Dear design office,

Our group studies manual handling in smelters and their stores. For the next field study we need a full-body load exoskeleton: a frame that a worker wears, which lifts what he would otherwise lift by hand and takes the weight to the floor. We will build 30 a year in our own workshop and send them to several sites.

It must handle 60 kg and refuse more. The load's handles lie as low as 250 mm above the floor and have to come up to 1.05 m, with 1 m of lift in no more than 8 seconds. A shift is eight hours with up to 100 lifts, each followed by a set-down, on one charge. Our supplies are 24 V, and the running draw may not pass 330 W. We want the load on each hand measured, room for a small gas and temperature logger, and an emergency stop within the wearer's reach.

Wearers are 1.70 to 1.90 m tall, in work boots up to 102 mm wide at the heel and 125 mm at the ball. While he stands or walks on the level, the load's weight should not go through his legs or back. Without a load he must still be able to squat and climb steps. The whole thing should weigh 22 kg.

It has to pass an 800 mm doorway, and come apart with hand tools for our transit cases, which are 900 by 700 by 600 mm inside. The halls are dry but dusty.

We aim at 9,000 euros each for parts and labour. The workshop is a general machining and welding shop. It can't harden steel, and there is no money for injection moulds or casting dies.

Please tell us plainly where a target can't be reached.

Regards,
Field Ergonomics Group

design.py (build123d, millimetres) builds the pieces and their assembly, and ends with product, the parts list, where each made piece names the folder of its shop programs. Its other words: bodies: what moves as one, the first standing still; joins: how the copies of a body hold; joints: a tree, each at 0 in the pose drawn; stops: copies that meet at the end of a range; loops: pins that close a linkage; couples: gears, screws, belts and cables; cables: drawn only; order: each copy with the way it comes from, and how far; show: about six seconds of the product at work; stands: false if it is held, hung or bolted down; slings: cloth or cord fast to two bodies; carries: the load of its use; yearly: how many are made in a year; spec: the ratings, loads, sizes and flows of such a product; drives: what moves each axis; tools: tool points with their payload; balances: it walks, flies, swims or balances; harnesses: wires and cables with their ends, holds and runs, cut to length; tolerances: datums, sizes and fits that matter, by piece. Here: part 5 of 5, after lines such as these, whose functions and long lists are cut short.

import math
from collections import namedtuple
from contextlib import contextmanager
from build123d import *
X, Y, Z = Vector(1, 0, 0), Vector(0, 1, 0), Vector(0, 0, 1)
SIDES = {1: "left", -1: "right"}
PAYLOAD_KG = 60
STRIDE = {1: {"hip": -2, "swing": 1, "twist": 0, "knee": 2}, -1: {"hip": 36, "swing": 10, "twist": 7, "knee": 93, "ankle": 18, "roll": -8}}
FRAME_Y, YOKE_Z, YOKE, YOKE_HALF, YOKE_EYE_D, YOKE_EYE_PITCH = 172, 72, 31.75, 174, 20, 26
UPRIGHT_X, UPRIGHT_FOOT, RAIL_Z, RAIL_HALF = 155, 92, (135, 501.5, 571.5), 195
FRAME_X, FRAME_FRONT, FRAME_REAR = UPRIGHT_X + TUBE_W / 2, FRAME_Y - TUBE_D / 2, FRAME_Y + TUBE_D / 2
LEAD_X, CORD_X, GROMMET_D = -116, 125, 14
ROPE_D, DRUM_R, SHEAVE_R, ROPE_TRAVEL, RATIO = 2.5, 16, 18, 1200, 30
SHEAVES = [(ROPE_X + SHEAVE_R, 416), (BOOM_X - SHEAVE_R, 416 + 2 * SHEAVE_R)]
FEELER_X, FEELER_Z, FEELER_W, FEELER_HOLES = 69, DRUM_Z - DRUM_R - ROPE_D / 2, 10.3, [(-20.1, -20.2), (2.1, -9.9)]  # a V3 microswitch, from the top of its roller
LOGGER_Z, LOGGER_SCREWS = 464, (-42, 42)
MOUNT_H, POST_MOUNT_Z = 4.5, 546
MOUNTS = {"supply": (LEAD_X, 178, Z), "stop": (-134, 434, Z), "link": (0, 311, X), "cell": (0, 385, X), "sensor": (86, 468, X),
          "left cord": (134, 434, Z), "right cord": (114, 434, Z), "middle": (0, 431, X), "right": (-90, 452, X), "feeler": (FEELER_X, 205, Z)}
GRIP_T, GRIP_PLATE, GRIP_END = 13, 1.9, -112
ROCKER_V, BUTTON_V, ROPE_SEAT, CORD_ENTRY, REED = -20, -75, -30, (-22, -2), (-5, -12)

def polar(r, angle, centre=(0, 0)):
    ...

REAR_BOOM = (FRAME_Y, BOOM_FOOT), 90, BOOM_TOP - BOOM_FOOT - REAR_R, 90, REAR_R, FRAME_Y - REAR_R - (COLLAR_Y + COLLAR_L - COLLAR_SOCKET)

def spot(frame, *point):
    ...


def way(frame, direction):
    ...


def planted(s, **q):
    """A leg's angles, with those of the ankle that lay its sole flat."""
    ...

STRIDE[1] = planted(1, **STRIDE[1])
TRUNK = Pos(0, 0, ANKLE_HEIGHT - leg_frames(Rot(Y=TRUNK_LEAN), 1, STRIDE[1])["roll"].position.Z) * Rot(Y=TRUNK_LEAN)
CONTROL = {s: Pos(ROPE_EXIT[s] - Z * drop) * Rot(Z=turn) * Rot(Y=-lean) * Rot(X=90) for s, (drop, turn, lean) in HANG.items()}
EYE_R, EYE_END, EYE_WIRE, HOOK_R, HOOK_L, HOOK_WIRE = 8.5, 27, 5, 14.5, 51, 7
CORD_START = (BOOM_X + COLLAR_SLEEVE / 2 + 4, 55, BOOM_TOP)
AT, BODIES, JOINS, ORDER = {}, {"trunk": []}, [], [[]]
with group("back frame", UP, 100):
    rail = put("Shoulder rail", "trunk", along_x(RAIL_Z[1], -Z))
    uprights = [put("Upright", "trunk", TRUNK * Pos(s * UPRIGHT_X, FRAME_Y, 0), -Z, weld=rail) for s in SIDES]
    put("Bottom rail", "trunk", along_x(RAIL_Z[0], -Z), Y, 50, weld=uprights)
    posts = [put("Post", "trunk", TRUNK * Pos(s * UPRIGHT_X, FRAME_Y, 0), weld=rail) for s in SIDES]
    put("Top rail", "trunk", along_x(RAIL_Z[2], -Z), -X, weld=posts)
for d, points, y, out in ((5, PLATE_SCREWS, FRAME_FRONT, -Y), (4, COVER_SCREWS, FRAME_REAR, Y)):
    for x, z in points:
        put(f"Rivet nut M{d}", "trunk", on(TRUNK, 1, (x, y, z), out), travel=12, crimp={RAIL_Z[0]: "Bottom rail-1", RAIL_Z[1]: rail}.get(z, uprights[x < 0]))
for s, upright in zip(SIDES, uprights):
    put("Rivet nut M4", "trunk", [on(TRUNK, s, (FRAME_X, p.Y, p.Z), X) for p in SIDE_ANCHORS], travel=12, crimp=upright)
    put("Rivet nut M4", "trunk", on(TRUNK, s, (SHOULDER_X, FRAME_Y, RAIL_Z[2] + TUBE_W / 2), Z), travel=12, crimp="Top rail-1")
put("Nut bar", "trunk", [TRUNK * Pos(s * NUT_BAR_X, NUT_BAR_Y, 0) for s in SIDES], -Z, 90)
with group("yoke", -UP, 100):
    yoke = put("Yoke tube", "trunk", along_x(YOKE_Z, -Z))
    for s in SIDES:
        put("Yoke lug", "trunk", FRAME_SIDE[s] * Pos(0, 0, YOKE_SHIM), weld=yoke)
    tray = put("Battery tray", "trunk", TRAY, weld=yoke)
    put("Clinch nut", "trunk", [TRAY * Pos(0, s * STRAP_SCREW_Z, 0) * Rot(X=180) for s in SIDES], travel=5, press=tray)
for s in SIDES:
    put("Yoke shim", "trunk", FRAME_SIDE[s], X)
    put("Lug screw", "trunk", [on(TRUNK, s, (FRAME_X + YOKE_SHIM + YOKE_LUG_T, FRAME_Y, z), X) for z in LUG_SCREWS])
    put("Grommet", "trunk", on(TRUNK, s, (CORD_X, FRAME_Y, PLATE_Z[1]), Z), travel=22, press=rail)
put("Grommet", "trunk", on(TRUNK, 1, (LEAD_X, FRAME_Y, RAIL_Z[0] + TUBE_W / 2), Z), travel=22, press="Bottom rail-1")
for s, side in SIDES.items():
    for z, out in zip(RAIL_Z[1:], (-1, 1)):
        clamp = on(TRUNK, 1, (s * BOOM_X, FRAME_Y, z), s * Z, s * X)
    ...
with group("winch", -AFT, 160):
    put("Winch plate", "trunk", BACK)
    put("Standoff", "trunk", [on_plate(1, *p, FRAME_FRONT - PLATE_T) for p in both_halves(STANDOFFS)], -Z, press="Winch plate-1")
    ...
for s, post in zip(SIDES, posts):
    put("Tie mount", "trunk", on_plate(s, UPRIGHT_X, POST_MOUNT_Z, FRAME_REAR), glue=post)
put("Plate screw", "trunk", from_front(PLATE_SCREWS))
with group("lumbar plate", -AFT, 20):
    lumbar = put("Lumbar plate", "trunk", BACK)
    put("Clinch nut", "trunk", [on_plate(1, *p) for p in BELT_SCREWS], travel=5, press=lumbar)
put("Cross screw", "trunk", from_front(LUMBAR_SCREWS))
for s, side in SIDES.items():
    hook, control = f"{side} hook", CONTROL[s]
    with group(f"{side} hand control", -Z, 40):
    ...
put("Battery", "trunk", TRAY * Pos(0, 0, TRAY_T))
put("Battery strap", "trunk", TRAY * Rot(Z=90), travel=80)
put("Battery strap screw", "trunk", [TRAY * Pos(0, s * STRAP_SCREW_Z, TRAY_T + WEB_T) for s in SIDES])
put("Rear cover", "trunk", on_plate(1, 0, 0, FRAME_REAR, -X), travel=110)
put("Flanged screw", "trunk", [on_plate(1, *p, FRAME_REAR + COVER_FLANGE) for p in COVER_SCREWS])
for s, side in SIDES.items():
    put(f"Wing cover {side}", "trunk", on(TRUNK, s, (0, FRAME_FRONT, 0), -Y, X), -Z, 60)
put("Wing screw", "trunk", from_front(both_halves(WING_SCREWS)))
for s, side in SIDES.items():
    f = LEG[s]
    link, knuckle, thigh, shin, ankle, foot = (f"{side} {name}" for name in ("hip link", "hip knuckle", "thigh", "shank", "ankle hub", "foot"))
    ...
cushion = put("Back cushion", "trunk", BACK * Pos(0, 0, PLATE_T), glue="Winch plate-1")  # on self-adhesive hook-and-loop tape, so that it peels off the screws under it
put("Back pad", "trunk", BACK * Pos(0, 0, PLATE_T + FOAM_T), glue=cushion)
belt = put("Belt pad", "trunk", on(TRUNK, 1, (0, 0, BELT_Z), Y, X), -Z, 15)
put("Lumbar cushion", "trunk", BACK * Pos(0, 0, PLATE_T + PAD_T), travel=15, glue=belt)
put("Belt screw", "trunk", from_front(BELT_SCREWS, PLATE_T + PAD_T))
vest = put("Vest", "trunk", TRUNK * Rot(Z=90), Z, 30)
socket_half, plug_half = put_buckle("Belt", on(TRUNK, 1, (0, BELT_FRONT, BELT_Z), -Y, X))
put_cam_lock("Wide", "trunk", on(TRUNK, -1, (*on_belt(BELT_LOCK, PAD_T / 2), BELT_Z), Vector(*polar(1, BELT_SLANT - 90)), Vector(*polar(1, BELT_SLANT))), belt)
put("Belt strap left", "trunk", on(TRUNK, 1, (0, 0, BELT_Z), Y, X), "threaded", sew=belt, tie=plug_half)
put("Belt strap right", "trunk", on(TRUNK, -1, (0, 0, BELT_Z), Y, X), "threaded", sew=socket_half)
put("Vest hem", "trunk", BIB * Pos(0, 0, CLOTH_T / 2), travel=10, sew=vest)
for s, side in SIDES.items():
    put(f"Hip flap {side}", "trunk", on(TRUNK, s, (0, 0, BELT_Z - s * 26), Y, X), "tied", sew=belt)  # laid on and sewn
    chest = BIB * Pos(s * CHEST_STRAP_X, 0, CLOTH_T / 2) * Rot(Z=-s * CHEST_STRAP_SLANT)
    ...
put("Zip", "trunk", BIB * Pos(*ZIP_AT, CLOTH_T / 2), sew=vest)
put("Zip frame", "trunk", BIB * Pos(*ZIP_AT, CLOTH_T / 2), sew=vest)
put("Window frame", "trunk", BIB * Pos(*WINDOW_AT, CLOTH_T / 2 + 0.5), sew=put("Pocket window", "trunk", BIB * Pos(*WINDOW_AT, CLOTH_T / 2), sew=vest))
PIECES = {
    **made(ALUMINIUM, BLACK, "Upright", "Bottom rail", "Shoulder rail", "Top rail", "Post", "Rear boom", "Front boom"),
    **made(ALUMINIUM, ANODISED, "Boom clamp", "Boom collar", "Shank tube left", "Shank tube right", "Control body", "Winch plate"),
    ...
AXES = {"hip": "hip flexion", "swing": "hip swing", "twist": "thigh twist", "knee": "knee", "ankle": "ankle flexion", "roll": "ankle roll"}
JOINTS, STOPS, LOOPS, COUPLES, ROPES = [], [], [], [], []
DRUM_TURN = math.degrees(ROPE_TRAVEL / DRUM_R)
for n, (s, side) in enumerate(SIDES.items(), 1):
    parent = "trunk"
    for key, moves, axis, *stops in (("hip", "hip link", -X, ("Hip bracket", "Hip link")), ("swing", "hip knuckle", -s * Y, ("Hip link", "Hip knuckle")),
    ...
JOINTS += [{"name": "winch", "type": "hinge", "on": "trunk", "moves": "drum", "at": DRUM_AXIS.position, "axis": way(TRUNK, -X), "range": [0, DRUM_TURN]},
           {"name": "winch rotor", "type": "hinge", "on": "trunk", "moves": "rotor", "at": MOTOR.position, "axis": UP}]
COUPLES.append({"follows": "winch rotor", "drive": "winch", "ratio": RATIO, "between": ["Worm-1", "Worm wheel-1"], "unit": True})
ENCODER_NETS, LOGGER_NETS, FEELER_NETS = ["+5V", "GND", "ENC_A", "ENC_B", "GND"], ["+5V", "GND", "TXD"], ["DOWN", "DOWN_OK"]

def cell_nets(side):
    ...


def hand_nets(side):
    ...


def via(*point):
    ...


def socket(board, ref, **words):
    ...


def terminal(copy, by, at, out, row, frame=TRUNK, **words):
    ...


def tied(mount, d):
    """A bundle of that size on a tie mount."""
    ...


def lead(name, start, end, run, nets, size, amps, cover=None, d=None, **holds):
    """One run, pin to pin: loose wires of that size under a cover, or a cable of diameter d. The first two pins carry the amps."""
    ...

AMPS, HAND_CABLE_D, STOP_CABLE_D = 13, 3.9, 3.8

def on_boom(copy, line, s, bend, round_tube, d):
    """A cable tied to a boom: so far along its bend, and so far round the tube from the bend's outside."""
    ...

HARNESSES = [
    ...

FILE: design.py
    lead("Left load cell lead", terminal("Load cell-1", "lead", (SHEAVES[0][0] + 17, FRAME_FRONT + 3.5, SHEAVES[0][1]), X, Z), socket("Control", "J2", keyed="red sleeve"),
         [135, via(108, 170, 400), via(116, 200, 362)], cell_nets("L"), "4x0.08 screened cable", 0.02, d=2.5),
    lead("Right load cell lead", terminal("Load cell-2", "lead", (17 - SHEAVES[0][0], FRAME_FRONT + 3.5, SHEAVES[0][1]), X, Z), socket("Control", "J3", keyed="green sleeve"),
         [65, "tie", 140, via(42, 188, 366), via(72, 198, 346)], cell_nets("R"), "4x0.08 screened cable", 0.02, d=2.5, tie=tied("cell", 2.6)),
    lead("Sensor lead", terminal("Sensor computer-1", "lead", (35, FRAME_FRONT + 18, LOGGER_Z), X, Z, pitch=1.5), socket("Control", "J7"),
         [55, "tie", 150, via(104, 184, 446), via(106, 192, 385)], LOGGER_NETS, "AWG26", 0.3, "sleeve", tie=tied("sensor", 2.8)),
    lead("Lower limit lead", terminal("Lower limit switch-1", "lead", (0, -28, -15), -Y, X, AT["Lower limit switch"][0]), socket("Control", "J10", keyed="lead too short for the stop button's socket"),
         [52, "tie", 105, via(FEELER_X + 2, 172, 240), via(FEELER_X + 8, 194, 256)], FEELER_NETS, "2x0.14 cable", 0.01, d=3, tie=tied("feeler", 3)),
]

for n, (s, side) in enumerate(SIDES.items(), 1):
    # From the control board under the rope, out through the shoulder rail, and along the boom to the coiled cord
    nets = hand_nets(side[0].upper())
    holds = {mount: tied(mount, HAND_CABLE_D) for mount in (["left cord"] if s > 0 else ["right cord", "middle", "right"])}
    holds["post"] = {"tie": f"Tie mount-{len(MOUNTS) + n}", "at": via(s * UPRIGHT_X, FRAME_REAR + MOUNT_H + HAND_CABLE_D / 2, POST_MOUNT_Z), "along": way(TRUNK, X)}
    holds |= {name: on_boom(f"Rear boom-{n}", REAR_BOOM, s, bend, round_tube, HAND_CABLE_D) for name, bend, round_tube in (("low", 20, 0), ("high", 52, 60))}
    inside = [120, via(134, 192, 362), "left cord"] if s > 0 else [150, via(124, 198, 345), "right cord", 130, via(92, 160, 452), "middle", 100, "right"]
    outside = [145, via(s * CORD_X, FRAME_Y - 2.1, 488), via(s * CORD_X, FRAME_Y - 2.1, 515), "post", 136, via(s * 200, 198, 582), "low", 85, "high", 90]
    HARNESSES.append(lead(f"{side.capitalize()} control cable", socket("Control", f"J{n + 3}", keyed=f"marked {side}", fitted_in_place=True),
                          terminal(f"Coiled cord {side}-1", "mould", (s * CORD_START[0], *CORD_START[1:]), Y, Z), inside + outside, nets, "4x0.14 cable", 0.01, d=HAND_CABLE_D, **holds))

    # In the hand control the rocker works only while the safety button is held. The reed has a core of its own, so that it stops a lift from either hand
    grip = CONTROL[s]
    HARNESSES.append({
        "name": f"{side.capitalize()} hand control", "after": f"Coiled cord {side}-1",
        "ends": {"cord": terminal(f"Cord socket-{n}", "solder", (*CORD_ENTRY, 1.2 - GRIP_T / 2), Z, X, grip,
                                  pins={str(k): spot(grip, *polar(2.8, 90 * k - 45, CORD_ENTRY), 1.2 - GRIP_T / 2) for k in range(1, 5)}),
                 "rocker": terminal(f"Hoist rocker-{n}", "solder", (-27, ROCKER_V, 0), X, Z, grip, pitch=3.5),
                 "button": terminal(f"Safety button-{n}", "solder", (-9, BUTTON_V, 0), X, Z, grip, pitch=3),
                 "limit": terminal(f"Limit switch-{n}", "solder", (REED[0] - 3.5, REED[1] + 6, 0), -X, Z, grip, pitch=5)},
        "holds": {"split": {"at": spot(grip, -17, -13, 1), "along": way(grip, -Y)}},
        "runs": [["cord", 18, "split"], ["limit", 18, "split"], ["split", 15, "rocker"], ["split", 75, spot(grip, -7, -34, 0), spot(grip, 1, -66, 0), "button"]],
        "wires": [[net, start, end, f"AWG28 silicone {colour}", 0.01] for net, start, end, colour in (
            (nets[0], "cord.1", "limit.1", "red"), (nets[0], "limit.1", "button.1", "red"), (f"{side[0].upper()}_HELD", "button.2", "rocker.2", "yellow"),
            (nets[1], "cord.2", "rocker.1", "blue"), (nets[2], "cord.3", "rocker.3", "white"), (nets[3], "cord.4", "limit.2", "green"))]})


def posture(left, right, rope):
    return {f"{SIDES[s]} {AXES[key]}": round(angle - STRIDE[s][key], 1) for s, leg in zip(SIDES, (left, right)) for key, angle in leg.items()} | {"winch": DRUM_TURN * rope / ROPE_TRAVEL}


STANDING = planted(1, hip=-2, swing=6, twist=0, knee=0), planted(-1, hip=-2, swing=-3, twist=0, knee=0)
SHOW = [{"move": posture({"hip": 38, "swing": 7, "twist": 6, "knee": 85, "ankle": -8, "roll": -4}, planted(-1, hip=1, swing=-3, twist=0, knee=2), 180), "seconds": 1.2},
        {"move": posture(planted(1, hip=22, swing=6, twist=0, knee=40), planted(-1, hip=1, swing=-3, twist=0, knee=2), 300), "seconds": 0.8},
        {"move": posture(planted(1, hip=58, swing=10, twist=6, knee=74), planted(-1, hip=52, swing=4, twist=-2, knee=66), 380), "seconds": 1},
        {"move": posture(*STANDING, 520), "seconds": 1},
        {"move": posture(*STANDING, 150), "seconds": 2.4},
        {"move": posture(STRIDE[1], STRIDE[-1], 0), "seconds": 1}]

product = {
    "name": "Industrial load exoskeleton with shoulder winch",
    "yearly": 30,
    "pieces": PIECES,
    "bodies": BODIES,
    "joins": JOINS,
    "tolerances": {"together": [["Ankle housing", "Shank slider"]]},  # the dowel holes, with the ankle screws tight
    "joints": JOINTS,
    "stops": STOPS,
    "loops": LOOPS,
    "couples": COUPLES,
    # The reducer is good for 15 N m at this speed; the motor gives 0.8 N m x 30 x 0.7 = 16.8, and 25 at the 20 A that the controller allows (15.5 from rest, at 0.43).
    # 60 kg ask 9.6 N m, and 13.2 with a friction of 0.1 in the booms. The hooks run at 168 mm/s, so a lift takes 7 s; the motor's figures hold for a hoist's intermittent duty, S3 15%
    "drives": [{"joint": "winch", "by": ["Motor stator-1", "Motor rotor-1"], "rated": 15, "peak": 25, "speed": 600, "brake": True}],
    "tools": [{"on": f"Carabiner-{n}", "at": spot(place, 0, 0, HOOK_L + 6), "payload_kg": PAYLOAD_KG / 2} for n, place in enumerate(AT["Carabiner"], 1)],
    "slings": [[f"Coiled cord {side}-1", "trunk", f"{side} hook"] for side in SIDES.values()],  # they stretch as coils, and never come taut
    "cables": ROPES,
    "harnesses": HARNESSES,
    "order": ORDER[0],
    "show": SHOW,
    "carries": [{"on": [f"Carabiner-{n}"], "newtons": 10 * PAYLOAD_KG / 2} for n in (1, 2)],
    "balances": True,  # it walks only on its wearer, who keeps the balance
    "stands": False,  # it is worn, or hung up
    "spec": {"grams": 22000, "volts": 24, "watts": 330,
             "loads": [{"joint": "left hip swing", "newton_metres": 190}, {"joint": "left ankle flexion", "newton_metres": 100}]},  # frame and payload on one leg
}
